Subject: Six-rotor crop sprayer, 200 a year

We run spraying crews for rice and vegetable growers on small plots. We want our own electric six-rotor spraying drone, about 200 a year, which one person can open and launch from a farm track without tools.

It carries 14 kg of spray mix and sprays 1.5 to 3.5 litres a minute. One charge must give at least 8 minutes in the air from a full tank. For gusts we want short bursts of thrust of at least 1.7 times the full take-off weight. With batteries and an empty tank it may weigh 27 kg, which two people can lift into a truck.

In the truck it stands upright in a bay 1.15 m square under a shelf at 750 mm. Open, with rotors turning, it must stay within 2.7 m.

It has to run on two of the packs we already own: 22.2 V, 22 Ah, 190 x 91 x 64 mm, 2.55 kg each. The satellite position fix should survive a pack change. It also carries our two satellite receivers, 56 mm across, clear of the power wiring.

Crews rinse it daily, and pesticide, dust and sun get everywhere. It must take a level landing at 1 m/s with a full tank. People will also let go of things that they should have held.

We aim at a works cost of 3,000 dollars without packs. Our maker has mills, lathes, welding, laser and router tables and printers. Suppliers nearby do castings, forgings, extrusions, pressings, carbon lay-up, gears, rubber, circuit boards and every usual kind of plastic moulding.

# The design

**What the craft must lift**

The mass limit and the payload make 41 kg, or 402 N at take-off: 67 N a rotor. I expect about 38 kg. A burst of 1.7 times the weight needs 114 N a rotor. I size the arms for 140 N, so that control has something left.

Rotor size sets hovering power, and so the time in the air. A 24 inch rotor needs about a quarter more power than a 30 inch one, which leaves hardly any margin over 8 minutes. A 36 inch one, with the same gap between discs, spans about 2,830 mm and misses the 2.7 m limit. I take 30 inch blades. Their discs measure 754 mm. With the rotors 810 mm from the centre, and so 810 mm apart, neighbouring discs clear by 56 mm.

**Which way the arms fold**

- **Sideways.** The elbow pins lie 391 mm from the centre, so they are also 391 mm apart. A rotor 419 mm from its pin would land on the next elbow.
- **Upward.** The hinge then lies above the tube, and thrust pulls the joint open. The latch would have to hold 140 N x 0.419 m = 59 N m.
- **Downward.** The pin lies 23 mm under the tube's axis, and thrust shuts the butt faces above it. The lock bears only the arm's weight and landing shocks.

Downward wins. The stubs lie 506 mm above the floor, and the hanging lamps stop about 10 mm above it. An elbow further in would narrow the folded craft, but the longer outer arm would then need a taller frame.

**The elbow**

Each arm folds by 94.5 degrees. The motor hangs outside the pin, so its weight holds the arm against its stop. Two heels on the fixed half reach 40 mm below the pin and bear at their tips. They are meant to take an arm that somebody drops.

Raised, the two halves form a cone. A cup on an M6 stud screws down over it in six turns and draws the faces together. Its flared mouth picks up an arm that hangs 4.5 degrees low. The lever stays captive.

Both halves are milled from 6061-T6. At 1,200 of each a year, casting tools would still leave the bores to be machined. The pin is hardened 420 stainless, ground, in PTFE-lined bushes.

**Tubes and centre frame**

Carbon tubes would save about 0.9 kg over the 2.1 kg of aluminium ones. The mass limit doesn't demand that and the cost aim speaks against it, so tubes and plates are 6061-T6.

- **Stubs, 35 x 2.5 mm.** The weakest section is beside the 6.2 mm screw hole in the root: 140 N x 628 mm / 1,590 mm³ = 55 MPa.
- **Outer tubes, 35 x 1.2 mm.** At the crown screw's hole: 140 N x 389 mm / 940 mm³ = 58 MPa.

The metal yields at about 240 MPa, so peaks of 3 x 58 = 174 MPa at the holes stay below it. Fatigue there is still to be worked out.

Two 2 mm plates stand 46 mm apart. An extruded root block and a clamp further in hold each stub between them. Six thin walls close the gaps, and the dry bay inside takes the electronics. The canopy and belly pan are vacuum-formed ASA: 200 a year don't pay for injection moulds of that size.

**Motors and propellers**

| Per rotor | Thrust | Torque needed (estimate) | Motor gives |
|---|---|---|---|
| Hovering at 38 kg | 62 N | 2.3 N m | 2.5 N m rated |
| Hovering at 41 kg | 67 N | 2.5 N m | 2.5 N m rated |
| Burst | 140 N | 5.2 N m at 3,900 rpm | 5.5 N m peak |

The mass limit is therefore also the motor's limit. With such thin margins on estimates, torque and heat must be measured on a stand before release. At 100 rpm per volt the motor gives 0.095 N m per ampere, so the burst takes 55 A. The controller allows 60 A. There is no gearbox.

The stator and magnet ring are bought. The base and bell are turned, and two 6901 bearings carry the shaft. The speed controller lies under the motor in a milled case, on an extruded clamp that carries its heat away. The thermal pad is also the case's gasket.

Blades are moulded in PA6-GF30, one mould for each hand. They swing on steel bushes and fold along the arm, where a foam keeper holds them.

**Tank, packs and spray line**

The tank is rotationally moulded in HDPE with a 3 mm wall, because a blow mould costs too much for 200 a year. With its nose 28 mm shorter and the walls beside it 6 mm further in, it would hold 13.5 litres, half a kilogram short with plain water. The room gained there is about 4,400 mm² x 165 mm = 0.7 litres, which makes an estimated 14.2. Twelve heat-set inserts sit in blind pockets, so only the filler and the outlet pierce the wall. Moulded pockets wander as the tank shrinks. The battery tray therefore has 5 x 7.5 mm slots that point at its middle, and the pump's feet are drilled out to 5.5 mm.

The packs lie side by side in a well on top of the tank, near the craft's centre. They are lifted out of it and slide from under the frame.

A bought diaphragm pump is rated for 4 l/min and 4.5 bar. It feeds six nozzles, one under each motor, through a flow meter. The pump's speed sets the rate.

**Leads and hoses across the hinge**

The three leads of an arm cross the elbow 15 mm above the pin. Raising the arm feeds in 15 mm x 1.649 rad = 24.7 mm of slack, which mustn't bulge between the closing faces. A moulded acetal guide in each half keeps the leads low. Two loose turns in the stub can take up 40 mm. The hose passes between the lugs and has 390 mm free, of which the raised arm needs 370 mm.

Each pack has an anti-spark connector, and a 200 A fuse joins the two in series. The power board gives each arm a 70 A fuse. An open socket on the right leg takes a ground pack, which keeps the position fix alive during a change. If the packs' lead shared its terminals, its contacts would be live and rinsing water could short them. So the packs' lead runs straight to the power board, and the socket has a thin lead of its own. A diode on the board keeps its contacts dead, and a second one keeps the ground pack from feeding the motors or the flight packs.

**Landing gear**

The legs are 18 x 3 mm tube, bent cold, with welded rails and skids in thick rubber feet. A leg's foot stands 138 mm outboard of its socket. At 8 g and 38 kg, each foot bears 745 N, while the 22 kg of full tank and packs press 432 N on the rail beside each leg, 77 mm outboard. That leaves (745 N x 138 mm - 432 N x 77 mm) / 459 mm³ = 152 MPa at the knee from the outward lean, against a yield of about 240 MPa. Just below the rail's weld it is 745 N x 61 mm / 459 mm³ = 99 MPa, against roughly 110 MPa in the softened metal. That is too close, so a thicker leg or a gusset has to be worked out. The force climbs from nothing as feet and legs give, so it averages 4 g. One of these bears the weight, so stopping from 1 m/s takes (1 m/s)² / (2 x 3 g) = 17 mm. I expect barely 10 mm, so the feet must become taller and softer, by an amount to be worked out; the shelf leaves 80 mm for it.

**Assembly and service**

Stubs, motors and arms are built as units. The lower plate takes the electronics, then the stubs, walls and top plate. Tank, pump, tray and leg frames form an undercarriage, which goes in from below with four bolts. The arms are pinned on next, wired and fitted with blades; hoses, canopy, masts and packs follow. For service, the two receiver masts lift out, six screws free the canopy, and the receivers' leads are unplugged under it.

**Check against the brief**

- **Payload, 14 kg:** not shown. 13.5 + 0.7 = 14.2 litres would take 14 kg even of plain water, but this estimate has only 1% to spare, which shrinkage can eat. The volume must be worked out from the model, and the tank enlarged if it falls short.
- **Spray rate:** to be tested, at 3.5 l/min, where the six tips need about 3 bar from the pump, and at 1.5. The fitted tips open their anti-drip valves only from about 2 l/min, so low rates need smaller tips. A second set, size 01 instead of 015, is to come with each craft but isn't in the parts list yet: it passes two thirds as much, and so works from about 2 l/min x 2/3 = 1.3 l/min.
- **8 minutes:** to be tested. 80% of 22 Ah at 100 A gives 10.6.
- **Thrust of 1.7 times the weight:** to be tested. The 300 A limit, held for five seconds, trims the sum of six rotors to about 780 N if motors and controllers reach 85% efficiency, or 1.9 times 402 N.
- **27 kg:** to be tested. Estimates run from 21.5 to 24.5 kg.
- **Folded size:** met, 1,010 mm wide over the keepers in a bay of 1,150, and 670 mm high under a shelf at 750.
- **Open span:** met, 2,374 mm of 2,700.
- **Packs and receivers:** met. The packs take 182 x 190 mm of the well's 194 x 228. The receivers stand on masts above the canopy, over 100 mm higher than the power leads.
- **Fix during a pack change:** to be tested. The ground pack's lead comes with the craft and has its own 10 A fuse.
- **Landing at 1 m/s:** missed, because feet and legs give barely 10 of the 17 mm.
- **A dropped arm:** to be tested, once the blow on heels, pin and tube is worked out.
- **One person, no tools:** to be tested. Keepers, arms and locks all work by hand.
- **Rinsing, spray, dust and sun:** to be tested. Tank and blades need UV-stabilised grades, which the parts list doesn't name yet.
- **3,000 dollars:** not costed; that needs suppliers' prices. Aluminium in place of carbon, formed shells and the rotationally moulded tank serve it.

Weak spots: the leg frames have no cross brace, so a landing on one skid is harder on them; whether they need one is still to be calculated. A dropped arm may tap the tank with its nozzle, which calls for a shorter stalk or a buffer.

**Feet still too hard**

The model that follows still has the low, hard feet, and its legs aren't strengthened at the rails' welds yet. Both hold up release.

design.py (build123d, millimetres) builds the pieces and their assembly, and ends with product, the parts list, where each made piece names the folder of its shop programs. Its other words: bodies: what moves as one, the first standing still; joins: how the copies of a body hold; joints: a tree, each at 0 in the pose drawn; stops: copies that meet at the end of a range; cables: drawn only; order: each copy with the way it comes from, and how far; show: about six seconds of the product at work; carries: the load of its use; yearly: how many are made in a year; spec: the ratings, loads, sizes and flows of such a product; drives: what moves each axis; tools: tool points with their payload; balances: it walks, flies, swims or balances. Part 1 of 4:

FILE: design.py
"""Six-rotor crop sprayer with downward-folding arms, standing folded with its tail toward -y."""

from functools import cache
from math import asin, atan, atan2, cos, degrees, hypot, radians, sin, sqrt, tan

from build123d import *


# ---- Skeleton. In an arm's own frames x runs outward along the tube and z is up in flight.
BEARINGS = range(0, 360, 60)
LEG_ARMS, SIDE_ARMS, MAST_ARMS = (60, 120, 240, 300), (0, 180), (240, 300)
ARM_Z = 506
ELBOW_R = 397  # centre to the butt faces
PIN_BACK, PIN_DROP = 6, 23
FOLD = 94.5
LIMB = 413  # butt face to rotor axis
TUBE_D, STUB_WALL, LIMB_WALL = 35, 2.5, 1.2  # walls
TUBE_SEAT = TUBE_D + 0.2
CLEAR = {3: 3.4, 4: 4.5, 5: 5.5, 6: 6.6}
PIPE, PIPE_DRILL, PIPE_TAP, PIPE_STUD = 9.73, 8.8, 7, 5.5  # G1/8 to ISO 228, at every liquid port
PITCH = {3: 0.5, 4: 0.7, 5: 0.8, 6: 1, PIPE: 0.907}
LEAD_IN = 0.5
M4_WASHER_BORE, M4_WASHER_D, M4_WASHER_T = 4.3, 9, 0.8  # ISO 7089

# ---- Centre frame
PLATE_T, PLATE_ARM, PLATE_PANEL, HATCH = 2, 159, 156, 82
ROOT_SIZE, ROOT_FROM, ROOT_TO, ROOT_EDGE = 46, 135, 205, 2.5
ROOT_SCREW_R, ROOT_SCREW_Y, ROOT_TAP = (140, 149), 17, 10.5
DOWEL_R, DOWEL_D, DOWEL_L, DOWEL_OUT, DOWEL_HOLE = 145, 4, 8, 3, 4.1
SOCKET_R, SOCKET_SCREW_X = 182, 13
STUB_FROM = 95
SADDLE_R, SADDLE_W, SADDLE_T, SADDLE_BOLT_Y, SPLIT = 103, 60, 12, 24, 1
POST_W, POST_FROM, POST_SCREW_R, POST_PAD, POST_TAP = 12, 140, 146, 16, 10.5
WALL_L, WALL_T, TAB_Y, TAB_W, TAB_PLAY = 106.6, 1.5, 35, 10, 0.3
WALL_LEAD, LEAD_HOLE_D, THIN_LEAD = (14, -15), 9, 2.5
DECK_Z, ROOF_Z = ARM_Z - ROOT_SIZE / 2, ARM_Z + ROOT_SIZE / 2
KEEL_Z = DECK_Z - PLATE_T
PILLARS = [(x, y) for x in (-24, 24) for y in (-68, 68)]
PILLAR_L, SPACER_L = 18, 6
PORTS, PORT_D = [(-12, -108), (12, -108)], 18
PUMP_WIRES, MAIN_WIRES, GROUND_WIRE = [(-2, 0, 4), (3, 0, 2.5)], [(0, -3.3, 6), (0, 3.3, 6)], (4.8, 0, 4)  # x, y and diameter in the ports: pump and flow meter; battery plus and minus; ground pack
BOARD_W, BOARD_L, BOARD_CORNER, BOARD_T = 124, 156, 26, 2
BOARD_Z = DECK_Z + SPACER_L
ARM_SOCKET_X, ARM_SOCKET_Y, XT60_PITCH, XT30_PITCH, LEAD_HOLE, AUX_HOLE = 44, 44, 7.2, 5, 4.5, 1.8
ARM_SOCKETS = {b: (ARM_SOCKET_X * (1 if cos(radians(b)) > 0 else -1), ARM_SOCKET_Y * round(sin(radians(b)))) for b in BEARINGS}
INLET_PADS, AUX_SOCKETS = [(-8, -54), (8, -54)], [(-8, 52), (8, 52)]
SENSE_SOCKET, GROUND_INPUT = (-33, -12), (21, -54)

# ---- Canopy and belly pan. A facet is (bearing, reach, height, lean from upright); its twin lies across the y axis.
SHELL_WALL, SHELL_ROUND, SKIRT_LEAN = 1.5, 3, 3
SKIRT_ARM, SKIRT_PANEL, SKIRT_Z, CANOPY_TOP = 165, 162, 480, 611
CANOPY = [*[(b, SKIRT_ARM, SKIRT_Z, SKIRT_LEAN) for b in (-60, 0, 60)], *[(b, SKIRT_PANEL, SKIRT_Z, SKIRT_LEAN) for b in (-90, -30, 30, 90)],
          (0, 103, 588, 66), *[(s * b, *rest) for s in (-1, 1) for b, *rest in ((90, 159, 552, 48), (90, 116, 591, 64), (60, 162, 552, 44), (60, 125, 591, 60), (30, 159, 552, 38), (30, 128, 591, 60))]]
SCOOP_X, SCOOP_Z, SCOOP_R = 162, 609, 62
ARM_NOTCH_W, ARM_NOTCH_TOP, NOTCH_R = ROOT_SIZE + 2, ROOF_Z + 1, 4
LEAD_HOLE_Y, LEAD_HOLE_Z = 10, ROOF_Z + 15
WIPER_T, WIPER_OUT = 4, 2.8  # the canopy's seal, and how far it overhangs the top plate
LAMP_NOTCH_W, LAMP_NOTCH_TOP = 35, 493
CANOPY_SCREW_Z = 507
AERIAL_X, AERIAL_Y, AERIAL_TOP, AERIAL_D, AERIAL_STUD = 153, -31, 597, 8, 8
PAN_FLOOR, SEAL_T, SEAL_W = KEEL_Z - PILLAR_L - SHELL_WALL, 3, 5
PAN_RIM = KEEL_Z - 0.65 * SEAL_T
PAN = [*[(b, reach, z, lean) for b in (-60, 0, 60) for reach, z, lean in ((158, PAN_RIM, -10), (157, 472, -71))],
       *[(b, reach, z, lean) for b in (-90, -30, 30, 90) for reach, z, lean in ((155, PAN_RIM, -10), (154, 472, -70))]]
MAST_D, MAST_FOOT_D, MAST_FOOT_H, MAST_GRIP, MAST_SCREW_Z, MAST_TOP = 6, 12, 26, 20, 10, 653
MAST_FLAT, MAST_FLAT_L, MAST_FLANGE_D, MAST_FLANGE_T, MAST_BOLTS, MAST_TAP = 2.5, 5, 29, 2, (-11, 11), 6.5
SEAT_H, SEAT_GRIP, SEAT_SCREW_Z, PUCK_D, PUCK_H = 11, 8, -5, 56, 14
PEG_R, PEG_HOLE = 11, 2.5

# ---- Elbow, about the middle of the butt faces
SLEEVE_R, SLEEVE_FLAT, CHEEK_L, SPINE_HALF = 20, 19, 13, 12
CREST_TOP, CREST_HALF, CREST_L, SHOULDER_Z, SHOULDER_R = 21, 6, 4.5, 12, 12
INNER_L, INNER_WEB, OUTER_L, OUTER_WEB, CABLE_BORE, CABLE_EDGE = 45, 16, 40, 10, 26, 1
CROSS_BACK, CROSS_Z, BOSS_TOP, BOSS_EDGE = 5, 11, 14.5, 0.7
BOSS_L = 2 * CROSS_BACK
CROWN_BACK, CROWN_SEAT, CROWN_SPOT = 16, 19.7, 6
PIN_D, TONGUE_W, TONGUE_R, HEEL_L, HEEL_W, GUSSET_L = 6, 14, 5.5, 40, 6, 24
HEEL_FROM, HEEL_RELIEF = 5.5, 0.5  # a heel's root stands back, so that only its tip bears
EYE_D, EYE_BUSH_L, THRUST_D, THRUST_T = 7, 6, 11, 0.5  # flanged bushes in the tongue
LUG_Y, LUG_L, LUG_CHIN, LUG_DROP = SLEEVE_FLAT, 20, PIN_DROP + 2, PIN_DROP + PIN_D
FORK_L, FORK_R, FORK_ROOF, HOSE_ROOF = 15, 4.5, PIN_DROP - TONGUE_R - 0.3, SLEEVE_R + 0.5
FORK_W = TONGUE_W + 2 * THRUST_T + 0.2
MILL_R = 5.5  # inside corners of the halves
LOCK_BACK, LOCK_TRAVEL, LOCK_CONE = 6, 6, 30
LOCK_TURN = 360 * LOCK_TRAVEL / PITCH[6]
LIP_TOP, LIP_R, LIP_RELIEF = 27, 6.5, 0.2
CUP_D, CUP_H, CUP_DEEP, CUP_SHUT, CUP_LAND, CUP_FLARE = 22, 9, 6, 21.5, 0.3, 1.5
LEVER_L, LEVER_TAIL, LEVER_H, LEVER_STUD = 20, 8, 5.5, 26
E_CLIP_D, E_CLIP_T, E_CLIP_GROOVE = 9, 0.7, 4  # DIN 6799
GUIDE_D, GUIDE_L, GUIDE_WALL, GUIDE_SLIT, GUIDE_LEAN, GUIDE_DRAFT = CABLE_BORE - 0.2, 12, 2, 1.5, 22, 0.5  # the cable guide in each half
GUIDE_SLOT_L, GUIDE_SLOT_W, GUIDE_ROUND, GUIDE_Y, GUIDE_Z = 12, 5, 1, 3.4, -8  # its slot, and where the power leads lie in it
GUIDE_TAB_W, GUIDE_SCREW, GUIDE_TAB_END = 12, 23, 32.3
COIL_FROM, COIL_PITCH, COIL_TURNS, COIL_R = 120, 110, 2, 6  # the leads' service coil in the stub, with the arm folded

# ---- Motor mount, about the point where the rotor axis meets the tube's
MOUNT_FROM, MOUNT_TO, MOUNT_HALF = -71, 36, 28
RING_FROM, RING_D, WEB_HALF, FLANGE_UNDER, FLANGE_TOP = -41, 41, 16, 18, 21
RIB_HALF, RIB_DEEP, RIB_TO, SLIT = 8, 33, 21, 2
PINCH_X, PINCH_Z = (-33, -10, 13), -26
WINDOW_X, WINDOW_W, WINDOW_L, DRAIN_X = (-24, 17), 4, 12, 29
TUBE_END, KEY_X, KEY_HOLE = 22, (-10, 4), 3.2
WAY_X, WAY_L, WAY_W, POTTING_T = 27, 10, 20, 3
CASE_TOP, CASE_ROOF, CASE_WALL, CASE_BOSS, CASE_TAP, CASE_EDGE, SINK_D = 40, 4, 3, 6, 9, 1, 9
CASE_L, CASE_X = MOUNT_TO - MOUNT_FROM, (MOUNT_TO + MOUNT_FROM) / 2
CASE_SCREWS = [(x, y) for x in (MOUNT_FROM + 5, MOUNT_TO - 5) for y in (-23.5, 23.5)]
ROOM_R, REBATE_W, REBATE_H = 4.5, 1.5, 0.8
ESC_T, ESC_GAP, ESC_TAP, PAD_T, PAD_LAP, PAD_SLOT = 1.6, 1, 6, 1, 1.3, (17, 8)
ESC_TOP = FLANGE_TOP + PAD_T + ESC_T
ESC_SCREWS = [(-62.5, -13.5), (-26, -20), (-26, 20), (27.5, 13.5)]
PHASE_X, PHASE_Y, PHASE_L, PHASE_W, PHASE_D = -26, 6.5, 23, 10, 3
PHASE_BODY, PHASE_PIN, PHASE_SOCKET_H, PHASE_PLUG_H = (20, 7), 3.5, 9, 10
ARM_WIRES = [(-5, -3, 4.2), (5, -3, 4.2), (0, -2, 2)]  # y, z and diameter in the tubes: minus, plus, throttle
WAY_WIRES = [*[(WAY_X, y, d) for y, _, d in ARM_WIRES[:2]], (WAY_X - 2.2, 0, 2), (WAY_X + 2.2, 0, 1.5)]  # x, y and diameter under the board: the same, and the lamp's
CABLE_BUSH_D, STUB_BUSH_D, CABLE_BUSH_L, CABLE_BUSH_X = 34.8, 32, 8, 6
LENS_D, LENS_H, LENS_SPIGOT, LENS_WALL, LENS_FIN, FLUTES = 38, 16, 3, 2.5, 34, 16

# ---- Motor, 8120 class
MOTOR_D, BASE_D, BASE_T, VENTS, VENT_W, VENT_R = 88.6, 86, 5, 18, 7, 37
PILOT_D, PILOT_H, MOTOR_PCD = 30, 2, 42
RECESS_D, RECESS_H = PILOT_D + 0.1, PILOT_H + 0.3
STATOR_D, STATOR_BORE, STATOR_Z, STATOR_H, SLOTS = 81, 32, 48, 16, 36
POST_TOP, SHAFT_D, RACE_D, RACE_W, RACE_SPLIT = 66, 12, 24, 6, 15.8
RACE_Z, RACE_SEAT = (42, POST_TOP - RACE_W), RACE_D - 0.01
SHIM_T, CLIP_T, CLIP_GROOVE = 1, 1, 11.5
BAND_FROM, BAND_TO, BAND_BORE, POLES, AIR_GAP = 47.5, 68, 85.6, 42, 0.4
BELL_UNDER, BELL_TOP, BELL_SPIGOT, BELL_ROOM, BELL_PRESS = POST_TOP + SHIM_T, 73, 3.7, 82.4, 0.08
HEAD_D, HEAD_H = 15, 2

# ---- Propeller. A station is (from the pivot, leading edge, trailing edge, pitch angle, thickness).
HUB_PCD, HUB_W, HUB_T, HUB_BLOCK, BLADE_Y, CAP_T = 23, 26, 7.5, 26, 30, 3
BLADE_T, BLADE_ROOT_R, BUSH_D, BUSH_BORE = 10, 15.5, 10, 5.1  # the eye bears 2.4 kN at 3,900 rpm, with a margin of two
CORE_R, CORE_W, CORE_WEB, CORE_SKIN, CORE_DRAFT = 10.4, 2.2, 4, 3, 2  # the thick root is cored
CORE_SLOTS = [(3.4, 13, 66), (10.2, 8, 52)]  # y, and x from and to
WASHER_D, WASHER_T, CUSHION_T, CUSHION_GAP = 20, 0.5, 1.5, 1.2
FORK_H = CUSHION_GAP + BLADE_T + 2 * WASHER_T
FORK_Z, HUB_BORE = BELL_TOP + HUB_T, HEAD_D + 0.1
BLADE_Z = FORK_Z + CUSHION_GAP + WASHER_T + BLADE_T / 2
BLADE_L, TIP_ROUND, BLADE_SWING = 347, 11, 185
LEADING = (BLADE_ROOT_R, 16.5, 22, 27, 30, 30, 29, 27.5, 25.5, 23, 20.5, 18, 15.5, 13, 11, 9)
TRAILING = (-BLADE_ROOT_R, -16, -22, -33, -40, -43, -43, -43, -42, -41, -39, -37, -35, -33, -31, -29)
TWIST = (0, 6, 14, 17, 17, 16, 15, 13.5, 12.5, 11.5, 10.5, 10, 9.5, 9, 8.5, 8)
THICKNESS = (BLADE_T, 7, 5, 4.5, 4.5, 4.5, 4.3, 4.1, 3.9, 3.7, 3.5, 3.2, 3, 2.7, 2.5, 2.2)
STATIONS = list(zip(range(17, BLADE_L + 1, 22), LEADING, TRAILING, TWIST, THICKNESS))
FOIL = ((0, 0.25, 0), (0.1, 0.78, 0.25), (0.3, 1, 0.45), (0.55, 0.85, 0.45), (0.8, 0.52, 0.27), (1, 0.25, 0))  # along the chord; fullness and camber, in thicknesses
KEEPER_T, KEEPER_IN, KEEPER_OUT, KEEPER_BACK, KEEPER_HALF, KEEPER_PULL = 20, 42, 102, 46, 74, 165
KEEPER_BORE, KEEPER_THROAT, KEEPER_MOUTH, KEEPER_SLOT = 33, 20, 40, 9.5
KEEPER_X = {0: 171, 60: 153, 120: 133, 180: 121, 240: 119, 300: 119}

# ---- Spray stalk, from the underside of the mount
STALK_X, STALK_D, STALK_WALL, STALK_FROM, STALK_TO = -10, 14, 1.5, 22, 158
FOOT_D, FOOT_T, FOOT_BOSS, FOOT_H, FOOT_PORT_Z, FOOT_FLAT, WAY_D = 38, 3, 24, 34, 14, 10, 6
FOOT_SCREWS = [(-15, -4.5), (15, 4.5)]
NOZZLE_Z, NOZZLE_L, HOSE_D, SUCTION_D, FITTING_L = 146, 40, 8, 10, 17
HOSE_Z = -(TUBE_D + HOSE_D) / 2 - 0.2
STUB_TIE, ROOT_TIE, LIMB_TIE, ELBOW_TIE = 342, 212, 313, 50
BOW_X, BOW = 130, 68  # the hose's slack beside the folded tube
MANIFOLD_L, MANIFOLD_H = 38, 17

# ---- Landing gear
LEG_D, LEG_LEAN, LEG_SPLAY, LEG_BEND_R, KNEE_Z = 18, 18.5, 8, 72, 429
LEG_WALL, BAR_WALL = 3, 2  # of the legs, and of rails and skids
SOCKET_D, SOCKET_L, SOCKET_T, SOCKET_CONE, SOCKET_NECK, SOCKET_H, SOCKET_FLOOR, SOCKET_BOLT = 56, 38, 5, 34, 26, 34, 5, 27
SKID_D, SKID_L, SKID_Z, BOOT_L = 20, 512, 16, 28
RAIL_Z, CLAMP_Y, CLAMP_BOLT, CLAMP_L, CLAMP_W, CLAMP_H = 199, 50, 20, 50, 14, 11.5
HOLDER_Z, METER_Z, LEG_TIES = 380, 218, {-1: 328, 1: 240}
LEG_X, LEG_Y, LEG_TOP = SOCKET_R * cos(radians(60)), SOCKET_R * sin(radians(60)), DECK_Z - SOCKET_FLOOR
LEG_WAY = Vector(tan(radians(LEG_LEAN)), -tan(radians(LEG_SPLAY)), -1)  # of the near right leg, a millimetre down
LEG_BEND = degrees(atan(hypot(LEG_WAY.X, LEG_WAY.Y)))

TANK_WALL, TANK_ROUND, SHELF_Z, TANK_PARTING, TANK_TOP, SUMP_Z, PAD_Y = 3, 6, 212, 218, 299, 90, -183
TANK = [([(0, 163, 221, 22), (-90, 170, 221, 6), (90, 262, 221, 4), (-45, 196, 221, 16), (40, 212, 221, 12)], SHELF_Z, TANK_TOP),
        ([(0, 136, 208, -21), (0, 113, 148, -42), (0, 76, 109, -65), (-90, 163, 208, -4), (90, 243, 208, -35), (-45, 182, 208, -22), (40, 196, 208, -28),
          *[(b, 121, 114, -74) for b in (-60, 60)], *[(b, 112, 108, -74) for b in (-90, 90)]], SUMP_Z, 226),
        ([(0, 140, 208, -2), (-90, 72, 208, -8), (90, 72, 208, -8)], 150, 227),
        ([(0, 58, 221, 2), (-90, 180, 221, 3), (90, -124, 221, 0)], 205, 311),
        ([(0, 90, 221, -2), (-90, 189, 221, -2), (90, -140, 221, 0)], 192, 224),
        ([(0, 52, 200, -4), (-90, -PAD_Y, 200, 0), (90, -100, 200, 0)], 103, 214)]
EAR = [(0, 124, 312, 20), (180, -106, 318, 66), (-90, 138, 312, 20), (90, -121, 312, 8), (-45, 170, 312, 18)]
EAR_TOP = 319
WELL = ([(0, 97, 230, -2), (-90, 114, 230, -2), (90, 114, 230, -2)], 230, 400)
NECK_Y, NECK_Z, NECK_D, NECK_TILT, NECK_BORE, OUTLET_BORE = 172, 332, 104, 20, 82, 24
GUTTER = [(180, -80, WELL[1], 0), (0, 200, WELL[1], 0), (-90, 9, WELL[1], -2), (90, 9, WELL[1], -2)]  # drains the well to the right
POCKET_D, POCKET_L = 6, 10  # blind, for the heat-set inserts: 0.4 under their knurl, and 2 deeper for the melt
INSERT_D, INSERT_L, INSERT_COLLAR, INSERT_RIM = POCKET_D + 0.08, 8, 12, 1.5  # at the root of the knurl
PUMP_FEET = [(x, z) for x in (-30, 30) for z in (116, 156)]
PUMP_Y, PUMP_D, PUMP_Z, PUMP_H, PUMP_HEAD, PUMP_COVER, PUMP_FOOT = -208, 44, 89, 79, 33, 14, 4
PUMP_FOOT_HOLE = 5.5  # drilled out, so that the M4 screws find their inserts however the tank shrinks
CARTRIDGE_D, CARTRIDGE_L = 11.5, 8
TRAY_SCREWS, TRAY_T = [(x, y) for x in (-70, 70) for y in (-103, 103)], 2
TRAY_SLOT_L, TRAY_SLOT_W = 7.5, 5  # they point at the middle, the way the tank shrinks, and so centre the tray
PACK_W, PACK_L, PACK_H, STRAP_Y, STRAP_W, STRAP_T = 91, 190, 64, 55, 20, 1.2
STOP_SIZE = (30, 12, 8)
TRAY_Z = WELL[1] + INSERT_RIM

UP, DOWN = (Align.CENTER, Align.CENTER, Align.MIN), (Align.CENTER, Align.CENTER, Align.MAX)


def level(z):
    return Plane.XY.offset(z)


def ring_of(pcd, count=4, start=45):
    return [(pcd / 2 * cos(radians(start + k * 360 / count)), pcd / 2 * sin(radians(start + k * 360 / count))) for k in range(count)]


def bore(d, at, way, depth):
    """A round hole in the piece being built, from a point along a direction."""
    with Locations(Plane(at, z_dir=way)):
        Cylinder(d / 2, depth, align=UP, mode=Mode.SUBTRACT)


def turned(outline):
    """A body of revolution about z from (radius, z) corners."""
    with BuildPart() as body:
        with BuildSketch(Plane.XZ):
            Polygon(*outline, align=None)
        revolve(axis=Axis.Z)
    return body.part


def sleeve(inside, outside, length, start=0):
    return turned([(inside / 2, start), (outside / 2, start), (outside / 2, start + length), (inside / 2, start + length)])


def twelve_sided(arm, panel):
    """The body's plan: six flats that face the arms and six panels between them."""
    half = (panel - arm * cos(radians(30))) / sin(radians(30))
    with BuildSketch() as plan:
        Polygon(*[Vector(arm, y).rotate(Axis.Z, b) for b in BEARINGS for y in (-half, half)], align=None)
        fillet(plan.vertices(), 6)
    return plan.sketch


def faceted(facets, bottom, top, radius, inset=0, twins=True):
    """A block cut by flat facets, with every edge rounded; inset moves all its faces inward."""
    with BuildPart() as block:
        with Locations((0, 0, (bottom + top) / 2)):
            Box(800, 800, top - bottom - 2 * radius)
        for bearing, reach, z, lean in facets:
            for b in sorted({bearing % 360, (180 - bearing) % 360} if twins else {bearing}):
                out = Vector(1, 0, 0).rotate(Axis.Z, b)
                normal = out * cos(radians(lean)) + Vector(0, 0, sin(radians(lean)))
                split(bisect_by=Plane(out * reach + Vector(0, 0, z) - normal * radius, z_dir=normal), keep=Keep.BOTTOM)
        offset(amount=radius - inset)
    return block.part


# ======== Frames


def stub(b):
    return Rot(0, 0, b) * Pos(0, 0, ARM_Z)


def elbow(b):
    return stub(b) * Pos(ELBOW_R, 0, 0)


def pin(b):
    """On the elbow's axis, with z along it."""
    return elbow(b) * Pos(-PIN_BACK, 0, -PIN_DROP) * Rot(-90, 0, 0)


def limb(b):
    return elbow(b) * Pos(-PIN_BACK, 0, -PIN_DROP) * Rot(0, FOLD, 0) * Pos(PIN_BACK, 0, PIN_DROP)


def mount(b):
    return limb(b) * Pos(LIMB, 0, 0)


def stalk(b):
    return mount(b) * Pos(STALK_X, 0, -RIB_DEEP) * Rot(180, 0, 0)


def lock(b):
    return elbow(b) * Pos(-LOCK_BACK, 0, CUP_SHUT + LOCK_TRAVEL)


def hand(b):
    """1 where the rotor turns anticlockwise seen from above, -1 where clockwise."""
    return 1 if b % 120 else -1


def on_leg(z, sx=1, sy=-1):
    """The point at a height on the axis of the leg in that corner."""
    return Vector(sx * (LEG_X + LEG_WAY.X * (KNEE_Z - z)), sy * (LEG_Y - LEG_WAY.Y * (KNEE_Z - z)), z)


def leg_frame(z, sx):
    """On a near leg: z up along it, x to the right."""
    up = on_leg(z + 1, sx) - on_leg(z, sx)
    return Plane(on_leg(z, sx), x_dir=Vector(0, 1, 0).cross(up), z_dir=up).location


NECK = Pos(0, NECK_Y, NECK_Z) * Rot(-NECK_TILT, 0, 0)
SUMP = Pos(0, 0, SUMP_Z) * Rot(180, 0, 0)
RAIL_X = on_leg(RAIL_Z).X
CLAMPS = [Rot(0, 0, b) * Pos(RAIL_X, y, RAIL_Z) for b in SIDE_ARMS for y in (-CLAMP_Y, CLAMP_Y)]
# Inserts in the tank's wall, with z pointing out: under the shelves, behind the pump, in the well
INSERTS = [*[c * Pos(-CLAMP_BOLT, 0, SHELF_Z - RAIL_Z) * Rot(180, 0, 0) for c in CLAMPS], *[Pos(x, PAD_Y, z) * Rot(90, 0, 0) for x, z in PUMP_FEET], *[Pos(x, y, WELL[1]) for x, y in TRAY_SCREWS]]
# Canopy screws, on the skirt's outside with z pointing out
SKIRT = Pos(SKIRT_PANEL - (CANOPY_SCREW_Z - SKIRT_Z) * tan(radians(SKIRT_LEAN)), 0, CANOPY_SCREW_Z) * Rot(0, 90 - SKIRT_LEAN, 0)
PANELS = [Rot(0, 0, b + 30) for b in BEARINGS]
ROOT_SCREWS = [(x, y) for x in ROOT_SCREW_R for y in (-ROOT_SCREW_Y, ROOT_SCREW_Y)]
PLATE_SCREWS = [*[Rot(0, 0, b) * Pos(x, y) for b in BEARINGS for x, y in ROOT_SCREWS], *[p * Pos(POST_SCREW_R, 0) for p in PANELS]]
SADDLE_BOLTS = [Rot(0, 0, b) * Pos(SADDLE_R, y) for b in BEARINGS for y in (-SADDLE_BOLT_Y, SADDLE_BOLT_Y)]
SOCKET_SCREWS = [(x, y) for x in (-SOCKET_SCREW_X, SOCKET_SCREW_X) for y in (-ROOT_SCREW_Y, ROOT_SCREW_Y)]
AERIALS = [(-AERIAL_X, AERIAL_Y), (AERIAL_X, AERIAL_Y)]
DOWELS = ring_of(2 * DOWEL_R, len(BEARINGS), 0)


def axis_of(place, x=0, y=0, z=1):
    return (place * Pos(x, y, z)).position - place.position


# ======== Centre frame


def centre_plate(openings):
    with BuildPart() as plate:
        with BuildSketch():
            add(twelve_sided(PLATE_ARM, PLATE_PANEL))
            with Locations(*PLATE_SCREWS, *SADDLE_BOLTS):
                Circle(CLEAR[4] / 2, mode=Mode.SUBTRACT)
            with Locations(*DOWELS):
                Circle(DOWEL_HOLE / 2, mode=Mode.SUBTRACT)
            with Locations(*[p * Pos(POST_FROM - WALL_T / 2, y) for p in PANELS for y in (-TAB_Y, TAB_Y)]):
                Rectangle(WALL_T + TAB_PLAY, TAB_W + TAB_PLAY, mode=Mode.SUBTRACT)
            add(openings, mode=Mode.SUBTRACT)
        extrude(amount=PLATE_T)
    return plate.part


def make_lower_plate():
    with BuildSketch() as openings:
        with Locations((0, 0), *PILLARS):
            Circle(CLEAR[3] / 2)
        with Locations(*PORTS):
            Circle(PORT_D / 2)
    return centre_plate(openings.sketch)


def make_top_plate():
    with BuildSketch() as openings:
        RegularPolygon(HATCH, 6, major_radius=False, rotation=30)
        fillet(openings.vertices(), 20)
        with Locations(*AERIALS):
            Circle(CLEAR[6] / 2)
    return centre_plate(openings.sketch)


def make_root_block():
    """Holds a stub between the plates, dowelled to each, and carries a leg socket or a manifold; any block takes a mast."""
    half = ROOT_SIZE / 2
    with BuildPart() as block:
        with BuildSketch(Plane.YZ.offset(ROOT_FROM)) as section:
            Rectangle(ROOT_SIZE, ROOT_SIZE)
            chamfer(section.vertices(), ROOT_EDGE)
            Circle(TUBE_SEAT / 2, mode=Mode.SUBTRACT)
        extrude(amount=ROOT_TO - ROOT_FROM)
        chamfer(block.edges().filter_by(GeomType.CIRCLE).sort_by(Axis.X)[-1], LEAD_IN)
        for x, y in ROOT_SCREWS:
            for side in (-1, 1):
                bore(4, (x, y, side * half), (0, 0, -side), ROOT_TAP)
        for x, y in SOCKET_SCREWS:
            bore(4, (SOCKET_R + x, y, -half), (0, 0, 1), ROOT_TAP)
        bore(6, (SOCKET_R, 0, half), (0, 0, -1), half)
        bore(DOWEL_D, (DOWEL_R, 0, half), (0, 0, -1), ROOT_SIZE)
        for y in MAST_BOLTS:
            bore(3, (SOCKET_R, y, half), (0, 0, -1), MAST_TAP)
    return block.part


def saddle_half(hole):
    """Half of the clamp on a stub's inner end."""
    with BuildPart() as saddle:
        with BuildSketch(Plane.YZ) as section:
            with Locations((0, SPLIT / 2)):
                Rectangle(SADDLE_W, (ROOT_SIZE - SPLIT) / 2, align=(Align.CENTER, Align.MIN))
            chamfer(section.vertices().group_by(Axis.Y)[-1], 1.5)
            Circle(TUBE_D / 2, mode=Mode.SUBTRACT)
        extrude(amount=SADDLE_T / 2, both=True)
        for y in (-SADDLE_BOLT_Y, SADDLE_BOLT_Y):
            bore(hole, (0, y, 0), (0, 0, 1), ROOT_SIZE)
    return saddle.part


def make_saddle_seat():
    return saddle_half(4)


def make_saddle_cap():
    return saddle_half(CLEAR[4])


def make_post():
    """Spaces the plates; its pad leans with the canopy's skirt and takes a screw."""
    low, high = [(SKIRT * Pos(x, 0, -SHELL_WALL)).position for x in (POST_PAD / 2, -POST_PAD / 2)]
    with BuildPart() as post:
        with BuildSketch(Plane.XZ):
            Polygon((POST_FROM, DECK_Z), (PLATE_PANEL, DECK_Z), (PLATE_PANEL, DECK_Z + 5), (low.X, low.Z), (high.X, high.Z), (PLATE_PANEL - 2, ROOF_Z), (POST_FROM, ROOF_Z), align=None)
        extrude(amount=POST_W / 2, both=True)
        bore(4, (POST_SCREW_R, 0, DECK_Z), (0, 0, 1), POST_TAP)
        bore(4, (POST_SCREW_R, 0, ROOF_Z), (0, 0, -1), POST_TAP)
        bore(4, SKIRT.position, -axis_of(SKIRT), 30)
    return post.part


def bay_wall(*holes):
    """Closes the electronics bay between two root blocks, bedded in sealant. Its tabs stand in both plates, and it keeps its post from turning"""
    with BuildPart() as wall:
        with BuildSketch():
            Rectangle(WALL_L, ROOT_SIZE)
            with Locations((-TAB_Y, 0), (TAB_Y, 0)):
                Rectangle(TAB_W, ROOT_SIZE + 2 * PLATE_T)
            for hole in holes:
                with Locations(hole):
                    Circle(LEAD_HOLE_D / 2, mode=Mode.SUBTRACT)
        extrude(amount=WALL_T)
    return wall.part


def make_nose_wall():
    return bay_wall()


def make_tail_wall():
    return bay_wall(WALL_LEAD)


@cache
def canopy_form(inset):
    with BuildPart() as form:
        add(faceted(CANOPY, SKIRT_Z - 20, CANOPY_TOP, SHELL_ROUND, inset))
        with BuildSketch(Plane.XZ):
            with Locations((-SCOOP_X, SCOOP_Z), (SCOOP_X, SCOOP_Z)):
                Circle(SCOOP_R + inset)
        extrude(amount=SKIRT_ARM, both=True, mode=Mode.SUBTRACT)
    return form.part


# Notches in the canopy's skirt: (bearing, width, top)
NOTCHES = [*[(b, ARM_NOTCH_W, ARM_NOTCH_TOP) for b in BEARINGS], (270, LAMP_NOTCH_W, LAMP_NOTCH_TOP)]
# Where the satellite receivers' leads and the aerials pass it, on its outside with z pointing out
LEAD_HOLES = [Rot(0, 0, b) * Pos(SKIRT_ARM - (LEAD_HOLE_Z - SKIRT_Z) * tan(radians(SKIRT_LEAN)), hand(b) * LEAD_HOLE_Y, LEAD_HOLE_Z) * Rot(0, 90 - SKIRT_LEAN, 0) for b in MAST_ARMS]
SCOOP_LEAN = degrees(asin((SCOOP_X - AERIAL_X) / SCOOP_R))
AERIAL_HOLES = [Pos(side * SCOOP_X, AERIAL_Y, SCOOP_Z) * Rot(0, side * SCOOP_LEAN, 0) * Pos(0, 0, -SCOOP_R) for side in (-1, 1)]
# Its holes: (diameter, a place outside with z pointing out, depth)
CANOPY_HOLES = [*[(CLEAR[4], p * SKIRT * Pos(0, 0, 1), 5) for p in PANELS], *[(LEAD_HOLE_D, p * Pos(0, 0, 1), 5) for p in LEAD_HOLES + AERIAL_HOLES]]


def make_canopy():
    with BuildPart() as canopy:
        add(canopy_form(0))
        add(canopy_form(SHELL_WALL), mode=Mode.SUBTRACT)
        split(bisect_by=level(SKIRT_Z), keep=Keep.TOP)
        for b, width, top in NOTCHES:
            with BuildSketch(Plane.YZ.rotated((0, 0, b)).offset(SKIRT_PANEL)):
                with Locations((0, SKIRT_Z)):
                    RectangleRounded(width, 2 * (top - SKIRT_Z), NOTCH_R)
            extrude(amount=8, both=True, mode=Mode.SUBTRACT)
        for d, place, depth in CANOPY_HOLES:
            bore(d, place.position, -axis_of(place), depth)
    return canopy.part


@cache
def pan_form(inset):
    return faceted(PAN, PAN_FLOOR, PAN_RIM + 20, SHELL_ROUND, inset)


def make_belly_pan():
    with BuildPart() as pan:
        add(pan_form(0))
        add(pan_form(SHELL_WALL), mode=Mode.SUBTRACT)
        split(bisect_by=level(PAN_RIM), keep=Keep.BOTTOM)
        for d, places in ((CLEAR[3], [(0, 0), *PILLARS]), (PORT_D, PORTS)):
            for x, y in places:
                bore(d, (x, y, PAN_FLOOR - 1), (0, 0, 1), 5)
    return pan.part


def edge_seal(overhang, thickness):
    """A ring of closed-cell foam, stuck along a plate's edge."""
    with BuildPart() as seal:
        with BuildSketch():
            add(twelve_sided(PLATE_ARM + overhang, PLATE_PANEL + overhang))
            add(twelve_sided(PLATE_ARM - SEAL_W, PLATE_PANEL - SEAL_W), mode=Mode.SUBTRACT)
        extrude(amount=thickness)
    return seal.part


def make_pan_seal():
    """Under the lower plate, squeezed by the pan's rim"""
    return edge_seal(0, SEAL_T)


def make_canopy_seal():
    """On the top plate, above the notches; the canopy's skirt squeezes its overhang by a third"""
    with BuildPart() as seal:
        add(edge_seal(WIPER_OUT, WIPER_T))
        for x, y in AERIALS:
            bore(AERIAL_D, (x, y, 0), (0, 0, 1), WIPER_T)
    return seal.part


def make_power_board():
    """Measures the battery's current, and shares it by a fuse each among six XT60 sockets, the pump and the power module.
    Two diodes let a ground pack feed the power module alone, and keep its socket dead"""
    with BuildPart() as board:
        with BuildSketch() as outline:
            Rectangle(BOARD_W, BOARD_L)
            chamfer(outline.vertices(), BOARD_CORNER)
            with Locations(*PILLARS):
                Circle(1.6, mode=Mode.SUBTRACT)
            with Locations(*INLET_PADS, *[(x, y + side * XT60_PITCH / 2) for x, y in ARM_SOCKETS.values() for side in (-1, 1)]):
                Circle(LEAD_HOLE / 2, mode=Mode.SUBTRACT)
            with Locations(*[(x, y + side * XT30_PITCH / 2) for x, y in AUX_SOCKETS for side in (-1, 1)]):
                Circle(AUX_HOLE / 2, mode=Mode.SUBTRACT)
        extrude(amount=BOARD_T)
    return board.part


MAST_SEAT, MAST_Z = MAST_D + 0.1, ROOF_Z + MAST_FOOT_H - MAST_GRIP
MAST_CONE = [(MAST_FLANGE_D / 2, 0), (MAST_FLANGE_D / 2, MAST_FLANGE_T), (MAST_FOOT_D / 2, MAST_FLANGE_T), (MAST_FOOT_D / 2, MAST_SCREW_Z + 3), (4.5, MAST_FOOT_H)]
MAST_SCREWS = (ROOF_Z + MAST_SCREW_Z, MAST_TOP + SEAT_SCREW_Z)


def make_mast_foot():
    """Two screws clock it on the root block. Its set screw bears on a flat of the mast, which lifts out to free the canopy and goes back on the same heading."""
    r, floor = MAST_SEAT / 2, MAST_FOOT_H - MAST_GRIP
    with BuildPart() as foot:
        add(turned([(0, 0), *MAST_CONE, (r, MAST_FOOT_H), (r, floor), (0, floor)]))
        bore(3, (0, 0, MAST_SCREW_Z), (1, 0, 0), MAST_FOOT_D)
        for y in MAST_BOLTS:
            bore(CLEAR[3], (0, y, 0), (0, 0, 1), MAST_FLANGE_T)
    return foot.part


def make_mast():
    with BuildPart() as mast:
        Cylinder(MAST_D / 2, MAST_TOP - MAST_Z, align=UP)
        with Locations(*[(MAST_FLAT, 0, z - MAST_Z) for z in MAST_SCREWS]):  # flats for the set screws
            Box(MAST_D, MAST_D, MAST_FLAT_L, align=(Align.MIN, Align.CENTER, Align.CENTER), mode=Mode.SUBTRACT)
    return mast.part


SEAT_TOP = SEAT_H - SEAT_GRIP
SEAT_OUTLINE = [(MAST_FOOT_D / 2, -SEAT_GRIP), (MAST_FOOT_D / 2, -2), (14, SEAT_TOP - 1.5), (14, SEAT_TOP)]
PEGS = [Vector(0, y) for y in (-PEG_R, PEG_R)]
PEG_HOLES = [peg.rotate(Axis.Z, -b) + Vector(0, 0, SEAT_TOP) for b in MAST_ARMS for peg in PEGS]


def make_receiver_seat():
    """A flared, flat-topped platform on the mast's top; z = 0 is the mast's end. On either mast, one pair of its holes points the receiver at the nose."""
    with BuildPart() as seat:
        add(turned([(MAST_SEAT / 2, -SEAT_GRIP), *SEAT_OUTLINE, (0, SEAT_TOP), (0, 0), (MAST_SEAT / 2, 0)]))
        bore(3, (0, 0, SEAT_SCREW_Z), (1, 0, 0), MAST_FOOT_D / 2)
        for hole in PEG_HOLES:
            bore(PEG_HOLE, hole, (0, 0, -1), SEAT_H)
    return seat.part


# ======== Arms


def arm_tube(wall, start, end, cross, crown):
    with BuildPart() as tube:
        with BuildSketch(Plane.YZ.offset(start)):
            Circle(TUBE_D / 2)
            Circle(TUBE_D / 2 - wall, mode=Mode.SUBTRACT)
        extrude(amount=end - start)
        bore(CLEAR[3], (cross, TUBE_D / 2, CROSS_Z), (0, -1, 0), TUBE_D)
        bore(CLEAR[3], (crown, 0, 0), (0, 0, 1), TUBE_D)
    return tube.part


STUB_SPAN = (STUB_FROM, ELBOW_R - INNER_WEB, ELBOW_R - INNER_L + CROSS_BACK, ELBOW_R - INNER_L + CROWN_BACK)
LIMB_SPAN = (OUTER_WEB, LIMB + TUBE_END, OUTER_L - CROSS_BACK, OUTER_L - CROWN_BACK)
DOG_HOLE = 6.2


def make_stub_tube():
    with BuildPart() as tube:
        add(arm_tube(STUB_WALL, *STUB_SPAN))
        bore(DOG_HOLE, (SOCKET_R, 0, 0), (0, 0, 1), TUBE_D)
    return tube.part


def make_outer_tube():
    """The holes at its far end take the mount's key screws, which set the rotor's axis and radius."""
    with BuildPart() as tube:
        add(arm_tube(LIMB_WALL, *LIMB_SPAN))
        for x in KEY_X:
            bore(KEY_HOLE, (LIMB + x, TUBE_D / 2, 0), (0, -1, 0), TUBE_D)
    return tube.part


# Root and tip of the heels; the folded outer half's spine lies on their tips
HEEL_ROOT, HEEL = [Vector(-PIN_BACK, -PIN_DROP) + Vector(along, PIN_DROP - SLEEVE_R - back).rotate(Axis.Z, -FOLD) for along, back in ((HEEL_FROM, HEEL_RELIEF), (HEEL_L, 0))]
# What stands out of a round sleeve, as the (y, z) corners of one side from the bottom up
BOSSES = [(SLEEVE_FLAT, 0), (SLEEVE_FLAT, BOSS_TOP - BOSS_EDGE), (SLEEVE_FLAT - BOSS_EDGE, BOSS_TOP)]
CREST = [(CREST_HALF, 0), (CREST_HALF, LIP_TOP)]
SPINE = [(SPINE_HALF, -SLEEVE_R), (SPINE_HALF, 0)]


def head_section():
    """Across the inner half's head: a round-shouldered gable, and cheeks that draw in below the pin."""
    side = [(SPINE_HALF, HEEL.Y), (LUG_Y, -LUG_DROP), (LUG_Y, SHOULDER_Z), (LUG_Y + SHOULDER_Z - LIP_TOP, LIP_TOP)]
    with BuildSketch() as section:
        Polygon(*side, *[(-y, z) for y, z in reversed(side)], align=None)
        fillet([v for v in section.vertices() if v.Y == SHOULDER_Z], SHOULDER_R)
    return section.sketch


def sleeve_section(*ribs):
    """Across an elbow half: round, with a narrow flat on each side, and ribs that blend into it."""
    with BuildSketch() as section:
        Circle(SLEEVE_R)
        Rectangle(2 * SLEEVE_FLAT, 3 * SLEEVE_R, mode=Mode.INTERSECT)
        flats = [Vector(v) for v in section.vertices()]
        for side in ribs:
            Polygon(*side, *[(-y, z) for y, z in reversed(side)], align=None)
        roots = [v for v in section.vertices() if abs(hypot(v.X, v.Y) - SLEEVE_R) < 0.01 and abs(v.X) > 1 and Vector(v) not in flats]
        if roots:
            fillet(roots, MILL_R)
    return section.sketch


def tube_socket(mouth, web):
    """What is cut from an elbow half for its tube, its cables, its cross screw and its crown screw; mouth and web are x."""
    way = 1 if mouth > 0 else -1
    cross, crown, r = mouth - way * CROSS_BACK, mouth - way * CROWN_BACK, TUBE_SEAT / 2
    with BuildPart() as room:
        with BuildSketch():
            Polygon((0, 0), (0, CABLE_BORE / 2 + CABLE_EDGE), (way * CABLE_EDGE, CABLE_BORE / 2), (web, CABLE_BORE / 2), (web, r), (mouth - way * LEAD_IN, r), (mouth, r + LEAD_IN), (mouth, 0), align=None)
        revolve(axis=Axis.X)
        for d, side in ((CLEAR[3], 1), (3, -1)):
            with Locations(Plane((cross, 0, CROSS_Z), z_dir=(0, side, 0))):
                Cylinder(d / 2, SLEEVE_R, align=UP)
        for d, z in ((3, 0), (CROWN_SPOT, CROWN_SEAT)):
            with Locations((crown, 0, z)):
                Cylinder(d / 2, SLEEVE_R, align=UP)
    return room.part


LIP_FOOT_R = LIP_R + (LIP_TOP - CREST_TOP) * tan(radians(LOCK_CONE))


def round_the_lip(relief=0):
    """What is cut from the top of both halves; it leaves each its share of one cone for the lock cup."""
    with BuildPart() as waste:
        with Locations((0, 0, CREST_TOP)):
            Box(2 * INNER_L, 2 * SLEEVE_R, LIP_TOP - CREST_TOP, align=UP)
        with Locations((-LOCK_BACK, 0, CREST_TOP)):
            Cone(LIP_FOOT_R - relief, LIP_R - relief, LIP_TOP - CREST_TOP, align=UP, mode=Mode.SUBTRACT)
    return waste.part

def fork_plan():
    """The room between the lugs, with a lead-in for the tongue."""
    side = [(-FORK_L, FORK_W / 2), (-LEAD_IN, FORK_W / 2), (FORK_L, FORK_W / 2 + LEAD_IN + FORK_L)]
    with BuildSketch() as plan:
        Polygon(*[(x, -y) for x, y in side], *reversed(side), align=None)
        fillet(plan.vertices().group_by(Axis.X)[0], FORK_R)
    return plan.sketch


def make_inner_elbow():
    """The fixed half: a sleeve behind an arched head, whose cheeks run down into the lugs.
    Their heels stop the folded arm, also if it is dropped, and the hose runs between them; its share of the cone stands clear of the lock cup."""
    with BuildPart() as half:
        with BuildSketch(Plane.YZ):
            add(head_section())
        extrude(amount=-LUG_L)
        with BuildSketch(Plane.XZ) as cheek:
            Polygon((0, LIP_TOP), (-CHEEK_L, LIP_TOP), (-CHEEK_L, 0), (-LUG_L, 0), (-LUG_L, -LUG_DROP), (HEEL.X - HEEL_W, HEEL.Y), HEEL, HEEL_ROOT, (0, -LUG_CHIN), align=None)
            fillet(cheek.vertices().sort_by_distance(HEEL_ROOT)[:2], MILL_R)
        extrude(amount=SLEEVE_R, both=True, mode=Mode.INTERSECT)
        add(round_the_lip(LIP_RELIEF), mode=Mode.SUBTRACT)
        for ribs, length in (([], INNER_L - CHEEK_L), ([BOSSES], BOSS_L)):
            with BuildSketch(Plane.YZ.offset(-INNER_L)):
                add(sleeve_section(*ribs))
            extrude(amount=length)
        with BuildSketch(level(-FORK_ROOF)):
            add(fork_plan())
        extrude(amount=HEEL.Y, mode=Mode.SUBTRACT)
        with Locations((0, 0, -HOSE_ROOF)):
            Box(2 * INNER_L, FORK_W, -HEEL.Y, align=DOWN, mode=Mode.SUBTRACT)
        add(tube_socket(-INNER_L, -INNER_WEB), mode=Mode.SUBTRACT)
        bore(PIN_D, (-PIN_BACK, SLEEVE_R, -PIN_DROP), (0, -1, 0), 2 * SLEEVE_R)
        bore(6, (-LOCK_BACK, 0, 0), (0, 0, 1), LIP_TOP)
    return half.part


def make_outer_elbow():
    """The folding half: a sleeve with a conical lip for the lock, and under it a spine that carries the tongue for the pin."""
    with BuildPart() as half:
        for ribs, start, length in (([SPINE], 0, OUTER_L), ([CREST], 0, CREST_L), ([BOSSES], OUTER_L - BOSS_L, BOSS_L)):
            with BuildSketch(Plane.YZ.offset(start)):
                add(sleeve_section(*ribs))
            extrude(amount=length)
        add(round_the_lip(), mode=Mode.SUBTRACT)
        with BuildSketch(Plane.XZ) as tongue:
            crown, belly = TONGUE_R - PIN_DROP, -TONGUE_R - PIN_DROP
            Polygon((-PIN_BACK, belly), (2, belly), (GUSSET_L, -SLEEVE_R), (OUTER_L, -SLEEVE_R), (OUTER_L, 1 - SLEEVE_R), (0, 1 - SLEEVE_R), (0, crown), (-PIN_BACK, crown), align=None)
            fillet([v for v in tongue.vertices() if v.X in (2, GUSSET_L)], MILL_R)
            with Locations((-PIN_BACK, -PIN_DROP)):
                Circle(TONGUE_R)
                Circle(EYE_D / 2, mode=Mode.SUBTRACT)
        extrude(amount=TONGUE_W / 2, both=True)
        add(tube_socket(OUTER_L, OUTER_WEB), mode=Mode.SUBTRACT)
    return half.part


GUIDE_ROOF = GUIDE_Z + GUIDE_SLOT_W / 2 + GUIDE_WALL
GUIDE_BROW = Plane((0, 0, GUIDE_ROOF), z_dir=Vector(1, 0, 0).rotate(Axis.Y, GUIDE_LEAN))


def make_cable_guide():
    """A slit ring that springs over an arm's leads. They slide in its slot, on the pin's side of the cable way and clear of the butt faces and the lock.
    x runs into the tube, where its tab stops at the cross screw and the crown screw pins it; its brow leans back from the lock's clip"""
    r = GUIDE_D / 2
    with BuildPart() as guide:
        with BuildSketch(Plane.YZ) as section:
            Circle(r)
            Circle(r - GUIDE_WALL, mode=Mode.SUBTRACT)
            with Locations((0, GUIDE_Z)):
                SlotOverall(GUIDE_SLOT_L + 2 * GUIDE_WALL, GUIDE_SLOT_W + 2 * GUIDE_WALL)
            Circle(r, mode=Mode.INTERSECT)
            fillet(section.face().inner_wires()[0].vertices().group_by(Axis.Y)[0], GUIDE_ROUND)
            with Locations((0, GUIDE_Z)):
                SlotOverall(GUIDE_SLOT_L, GUIDE_SLOT_W, mode=Mode.SUBTRACT)
        extrude(amount=GUIDE_TAB_END)
        draft(guide.faces().filter_by(Plane.YZ, reverse=True), Plane.YZ, GUIDE_DRAFT)
        with BuildSketch() as plan:
            root, tip = GUIDE_TAB_W / 2, GUIDE_TAB_W / 2 - LEAD_IN
            side = [(0, GUIDE_D), (GUIDE_L, GUIDE_D), (GUIDE_L, root), (GUIDE_TAB_END, tip)]
            Polygon(*[(x, -y) for x, y in side], *reversed(side), align=None)
            fillet([v for v in plan.vertices() if abs(v.Y) < r], GUIDE_ROUND)
        extrude(amount=GUIDE_D, both=True, mode=Mode.INTERSECT)
        with Locations((GUIDE_L, 0, 0)):
            Box(GUIDE_TAB_END, GUIDE_D, GUIDE_D, align=(Align.MIN, Align.CENTER, Align.MAX), mode=Mode.SUBTRACT)
        split(bisect_by=GUIDE_BROW, keep=Keep.TOP)
        mouths = [f.inner_wires().sort_by(Axis.Z)[0] for f in guide.faces().filter_by(Plane.YZ) if f.inner_wires()]
        fillet([e for mouth in mouths for e in mouth.edges()], GUIDE_ROUND)
        with BuildSketch(Plane.YZ.offset(GUIDE_L)):
            with Locations((GUIDE_Y, 0)):
                Rectangle(GUIDE_SLIT, GUIDE_D, align=(Align.CENTER, Align.MAX))
        extrude(amount=-GUIDE_L, taper=GUIDE_DRAFT, mode=Mode.SUBTRACT)
        bore(CLEAR[3], (GUIDE_SCREW, 0, 0), (0, 0, 1), r)
    return guide.part


PIN_L, PIN_TAP, PIN_R = 2 * LUG_Y + 0.2, 11, PIN_D / 2 - 0.02
PIN_HEAD = [(3.5, 2), (4, 1.5), (4, 0)]
PIN_SHANK = [(PIN_R, 0), (PIN_R, 0.3 - PIN_L), (PIN_R - 0.3, -PIN_L)]


def make_elbow_pin():
    """A hardened and ground barrel, tapped M4 for its closing screw; the head bears at z = 0."""
    return turned([(0, PIN_HEAD[0][1]), *PIN_HEAD, *PIN_SHANK, (2, -PIN_L), (2, PIN_TAP - PIN_L), (0, PIN_TAP - PIN_L)])


CUP_CROWN = [(5, CUP_H), (7.5, CUP_H - 1), (CUP_D / 2, 3)]
CUP_HOLLOW = [(CUP_D / 2 - CUP_LAND, 0), *[(LIP_R + (LIP_TOP - CUP_SHUT - z) * tan(radians(LOCK_CONE)), z) for z in (CUP_FLARE, CUP_DEEP)], (3, CUP_DEEP)]


def make_lock_cup():
    """Screwed down, its cone bears on the outer half's lip and draws the butt faces together. Its flared mouth picks up an arm that hangs 4.5 degrees low."""
    return turned([*CUP_HOLLOW, (3, CUP_H), *CUP_CROWN, (CUP_D / 2, 0)])


def clamp_section(bore_d):
    """The mount's extruded section: a slit ring, two pinch ribs and a flange."""
    with BuildSketch() as section:
        Circle(RING_D / 2)
        Rectangle(2 * WEB_HALF, FLANGE_TOP, align=(Align.CENTER, Align.MIN))
        Rectangle(2 * RIB_HALF, RIB_DEEP, align=(Align.CENTER, Align.MAX))
        with Locations((0, FLANGE_UNDER)):
            Rectangle(2 * MOUNT_HALF, FLANGE_TOP - FLANGE_UNDER, align=(Align.CENTER, Align.MIN))
        Circle(bore_d / 2, mode=Mode.SUBTRACT)
        Rectangle(SLIT, RIB_DEEP, align=(Align.CENTER, Align.MAX), mode=Mode.SUBTRACT)
    return section.sketch


FOOT_TAP, WAY_DEEP = 7, 8


def make_mount_clamp():
    with BuildPart() as clamp:
        with BuildSketch(Plane.YZ.offset(MOUNT_FROM)):
            add(clamp_section(TUBE_SEAT))
        extrude(amount=MOUNT_TO - MOUNT_FROM)
        with BuildSketch(Plane.XZ):
            with Locations((RIB_TO, -RING_D / 2)):
                RectangleRounded(40, 40, MILL_R, align=(Align.MIN, Align.MAX))
            with Locations((RING_FROM, FLANGE_UNDER)):
                RectangleRounded(40, 60, MILL_R, align=(Align.MAX, Align.MAX))
        extrude(amount=MOUNT_HALF, both=True, mode=Mode.SUBTRACT)
        with BuildSketch(Plane.XZ):
            with Locations(*[(x, 0) for x in WINDOW_X]):
                SlotOverall(WINDOW_L, WINDOW_W, rotation=90)
            with Locations((DRAIN_X, 0)):
                Circle(CLEAR[3] / 2)
        extrude(amount=MOUNT_HALF, both=True, mode=Mode.SUBTRACT)
        with BuildSketch(level(FLANGE_TOP)):
            with Locations((WAY_X, 0)):
                SlotOverall(WAY_W, WAY_L, rotation=90)
            with Locations(*CASE_SCREWS):
                Circle(CLEAR[3] / 2)
        extrude(amount=-WAY_DEEP, mode=Mode.SUBTRACT)
        for x, y in ESC_SCREWS:
            bore(3, (x, y, FLANGE_TOP), (0, 0, -1), ESC_TAP)
        for x in KEY_X:
            bore(3, (x, RING_D / 2, 0), (0, -1, 0), RING_D)
        for x in PINCH_X:
            bore(CLEAR[3], (x, 0, PINCH_Z), (0, 1, 0), RIB_HALF)
            bore(3, (x, 0, PINCH_Z), (0, -1, 0), RIB_HALF)
        for x, y in FOOT_SCREWS:
            bore(3, (STALK_X + x, -y, -RIB_DEEP), (0, 0, 1), FOOT_TAP)
    return clamp.part


def room_corners(grow):
    """The room in the controller's case, which steps round the four screws, as (x, y, radius); grow moves its sides outward."""
    x, y = CASE_L / 2 - CASE_WALL + grow, MOUNT_HALF - CASE_WALL + grow
    step = [(x, y - CASE_BOSS, ROOM_R), (x - CASE_BOSS, y - CASE_BOSS, 1), (x - CASE_BOSS, y, ROOM_R)]
    return [(CASE_X + sx * u, sy * v, r) for sx, sy in ((1, 1), (-1, 1), (-1, -1), (1, -1)) for u, v, r in step[:: sx * sy]]


def room_plan(grow):
    with BuildSketch() as plan:
        Polygon(*[(x, y) for x, y, _ in room_corners(grow)], align=None)
        for x, y, r in room_corners(grow):
            fillet(plan.vertices().sort_by_distance((x, y, 0))[0], r)
    return plan.sketch


def make_controller_case():
    """Covers the speed controller and carries the motor. Its rim stands on the flange, and the rebate squeezes the thermal pad's edge by a fifth."""
    with BuildPart() as case:
        with BuildSketch(level(FLANGE_TOP)):
            with Locations((CASE_X, 0)):
                RectangleRounded(CASE_L, 2 * MOUNT_HALF, 3)
        extrude(amount=CASE_TOP - FLANGE_TOP)
        chamfer(case.edges().group_by(Axis.Z)[-1], CASE_EDGE)
        for grow, high in ((0, CASE_TOP - CASE_ROOF - FLANGE_TOP), (REBATE_W, REBATE_H)):
            with BuildSketch(level(FLANGE_TOP)):
                add(room_plan(grow))
            extrude(amount=high, mode=Mode.SUBTRACT)
        with BuildSketch(level(CASE_TOP)):
            with Locations((PHASE_X, 0)):
                SlotOverall(PHASE_L, PHASE_W, rotation=90)
        extrude(amount=-CASE_ROOF, mode=Mode.SUBTRACT)
        with Locations(*[Plane((x, y, CASE_TOP - CASE_ROOF), z_dir=(0, 0, -1)) for x, y in ring_of(MOTOR_PCD)]):
            CounterSinkHole(CLEAR[4] / 2, SINK_D / 2, CASE_ROOF, 90)
        bore(RECESS_D, (0, 0, CASE_TOP), (0, 0, -1), RECESS_H)
        for x, y in CASE_SCREWS:
            bore(3, (x, y, FLANGE_TOP), (0, 0, 1), CASE_TAP)
    return case.part


WIRE_HOLE = 2.6


def make_controller_board():
    """Sensorless three-phase speed controller, with cut-outs for current and heat"""
    with BuildPart() as board:
        with BuildSketch():
            add(room_plan(-ESC_GAP))
            with Locations(*ESC_SCREWS):
                Circle(1.6, mode=Mode.SUBTRACT)
            with Locations(*[(x, y) for x, y, _ in WAY_WIRES[:2]]):
                Circle(WIRE_HOLE / 2, mode=Mode.SUBTRACT)
        extrude(amount=ESC_T)
    return board.part


def make_thermal_pad():
    """Insulates the controller from the mount and passes its heat on; its edge is the case's gasket"""
    with BuildPart() as pad:
        with BuildSketch():
            add(room_plan(PAD_LAP))
            with Locations(*ESC_SCREWS):
                Circle(CLEAR[3] / 2, mode=Mode.SUBTRACT)
            with Locations((WAY_X, 0)):
                SlotOverall(*PAD_SLOT, rotation=90, mode=Mode.SUBTRACT)
        extrude(amount=PAD_T)
    return pad.part


def make_lamp_lens():
    """Closes the mount's bore. z points away from the mount, whose face is z = 0; the fin guards the lens."""
    r, inside = LENS_D / 2, TUBE_D / 2 - 2
    with BuildPart() as lens:
        add(turned([(inside + 0.1, -LENS_SPIGOT), (TUBE_D / 2 - 0.1, -LENS_SPIGOT), (TUBE_D / 2, 0), (r, 0), (r - 1, LENS_H - 3), (r - 4, LENS_H), (0, LENS_H), (0, LENS_H - LENS_WALL),
                    (inside - 2.5, LENS_H - LENS_WALL), (inside - 0.9, LENS_H - 4), (inside - 0.7, 3), (inside, 3)]))
        with PolarLocations(r + 0.7, FLUTES, start_angle=180 / FLUTES):
            with Locations(Pos(0, 0, 4)):
                Cone(1.8, 2.6, LENS_H, align=UP, mode=Mode.SUBTRACT)
        with BuildSketch():
            with Locations((r - 2.5, 0)):
                Rectangle(LENS_FIN - r + 2.5, LENS_WALL, align=(Align.MIN, Align.CENTER))
        extrude(amount=11, taper=1.5)
    return lens.part


# ======== Motor and propeller

BASE_OUTLINE = [(PILOT_D / 2 - 0.3, CASE_TOP - PILOT_H), (PILOT_D / 2, CASE_TOP - PILOT_H + 0.3), (PILOT_D / 2, CASE_TOP), (BASE_D / 2 - 1.5, CASE_TOP), (BASE_D / 2, CASE_TOP + 1.5),
                (BASE_D / 2, CASE_TOP + BASE_T), (STATOR_BORE / 2 + 2, CASE_TOP + BASE_T), (STATOR_BORE / 2 + 2, STATOR_Z), (STATOR_BORE / 2 - 0.02, STATOR_Z),
                (STATOR_BORE / 2 - 0.02, POST_TOP - LEAD_IN), (STATOR_BORE / 2 - 0.02 - LEAD_IN, POST_TOP)]
BASE_BORE = [(RACE_D / 2 + 0.3, POST_TOP), (RACE_SEAT / 2, POST_TOP - 0.3), (RACE_SEAT / 2, RACE_Z[1]), (10.5, RACE_Z[1]),
             (10.5, RACE_Z[0] + RACE_W), (RACE_SEAT / 2, RACE_Z[0] + RACE_W), (RACE_SEAT / 2, CASE_TOP - PILOT_H + 0.3), (RACE_D / 2 + 0.3, CASE_TOP - PILOT_H)]


def make_motor_base():
    """Carries the stator, and two 6901 bearings in 24 K7 seats."""
    with BuildPart() as base:
        add(turned(BASE_OUTLINE + BASE_BORE))
        with BuildSketch(level(CASE_TOP)):
            with PolarLocations(VENT_R + 6, VENTS, start_angle=180 / VENTS):
                SlotOverall(12 + VENT_W, VENT_W)
            with Locations(*ring_of(MOTOR_PCD)):
                Circle(2)
            with Locations((PHASE_X, 0)):
                SlotOverall(PHASE_L, PHASE_W, rotation=90)
        extrude(amount=BASE_T, mode=Mode.SUBTRACT)
    return base.part


SPIGOT_R = (BAND_BORE + BELL_PRESS) / 2
BELL_OUTLINE = [(BELL_ROOM / 2, BAND_TO - BELL_SPIGOT), (SPIGOT_R - 0.3, BAND_TO - BELL_SPIGOT), (SPIGOT_R, BAND_TO - BELL_SPIGOT + 0.3), (SPIGOT_R, BAND_TO),
                (MOTOR_D / 2, BAND_TO), (MOTOR_D / 2, BELL_TOP - 3), (MOTOR_D / 2 - 4, BELL_TOP)]


def make_motor_bell():
    """The magnet ring is pressed on its spigot up to the shoulder, with retaining compound; warmth tightens the fit."""
    with BuildPart() as bell:
        add(turned([*BELL_OUTLINE, (SHAFT_D / 2, BELL_TOP), (SHAFT_D / 2, BELL_UNDER), (BELL_ROOM / 2, BELL_UNDER)]))
        for x, y in ring_of(HUB_PCD):
            bore(3, (x, y, BELL_TOP), (0, 0, -1), BELL_TOP - BELL_UNDER)
    return bell.part
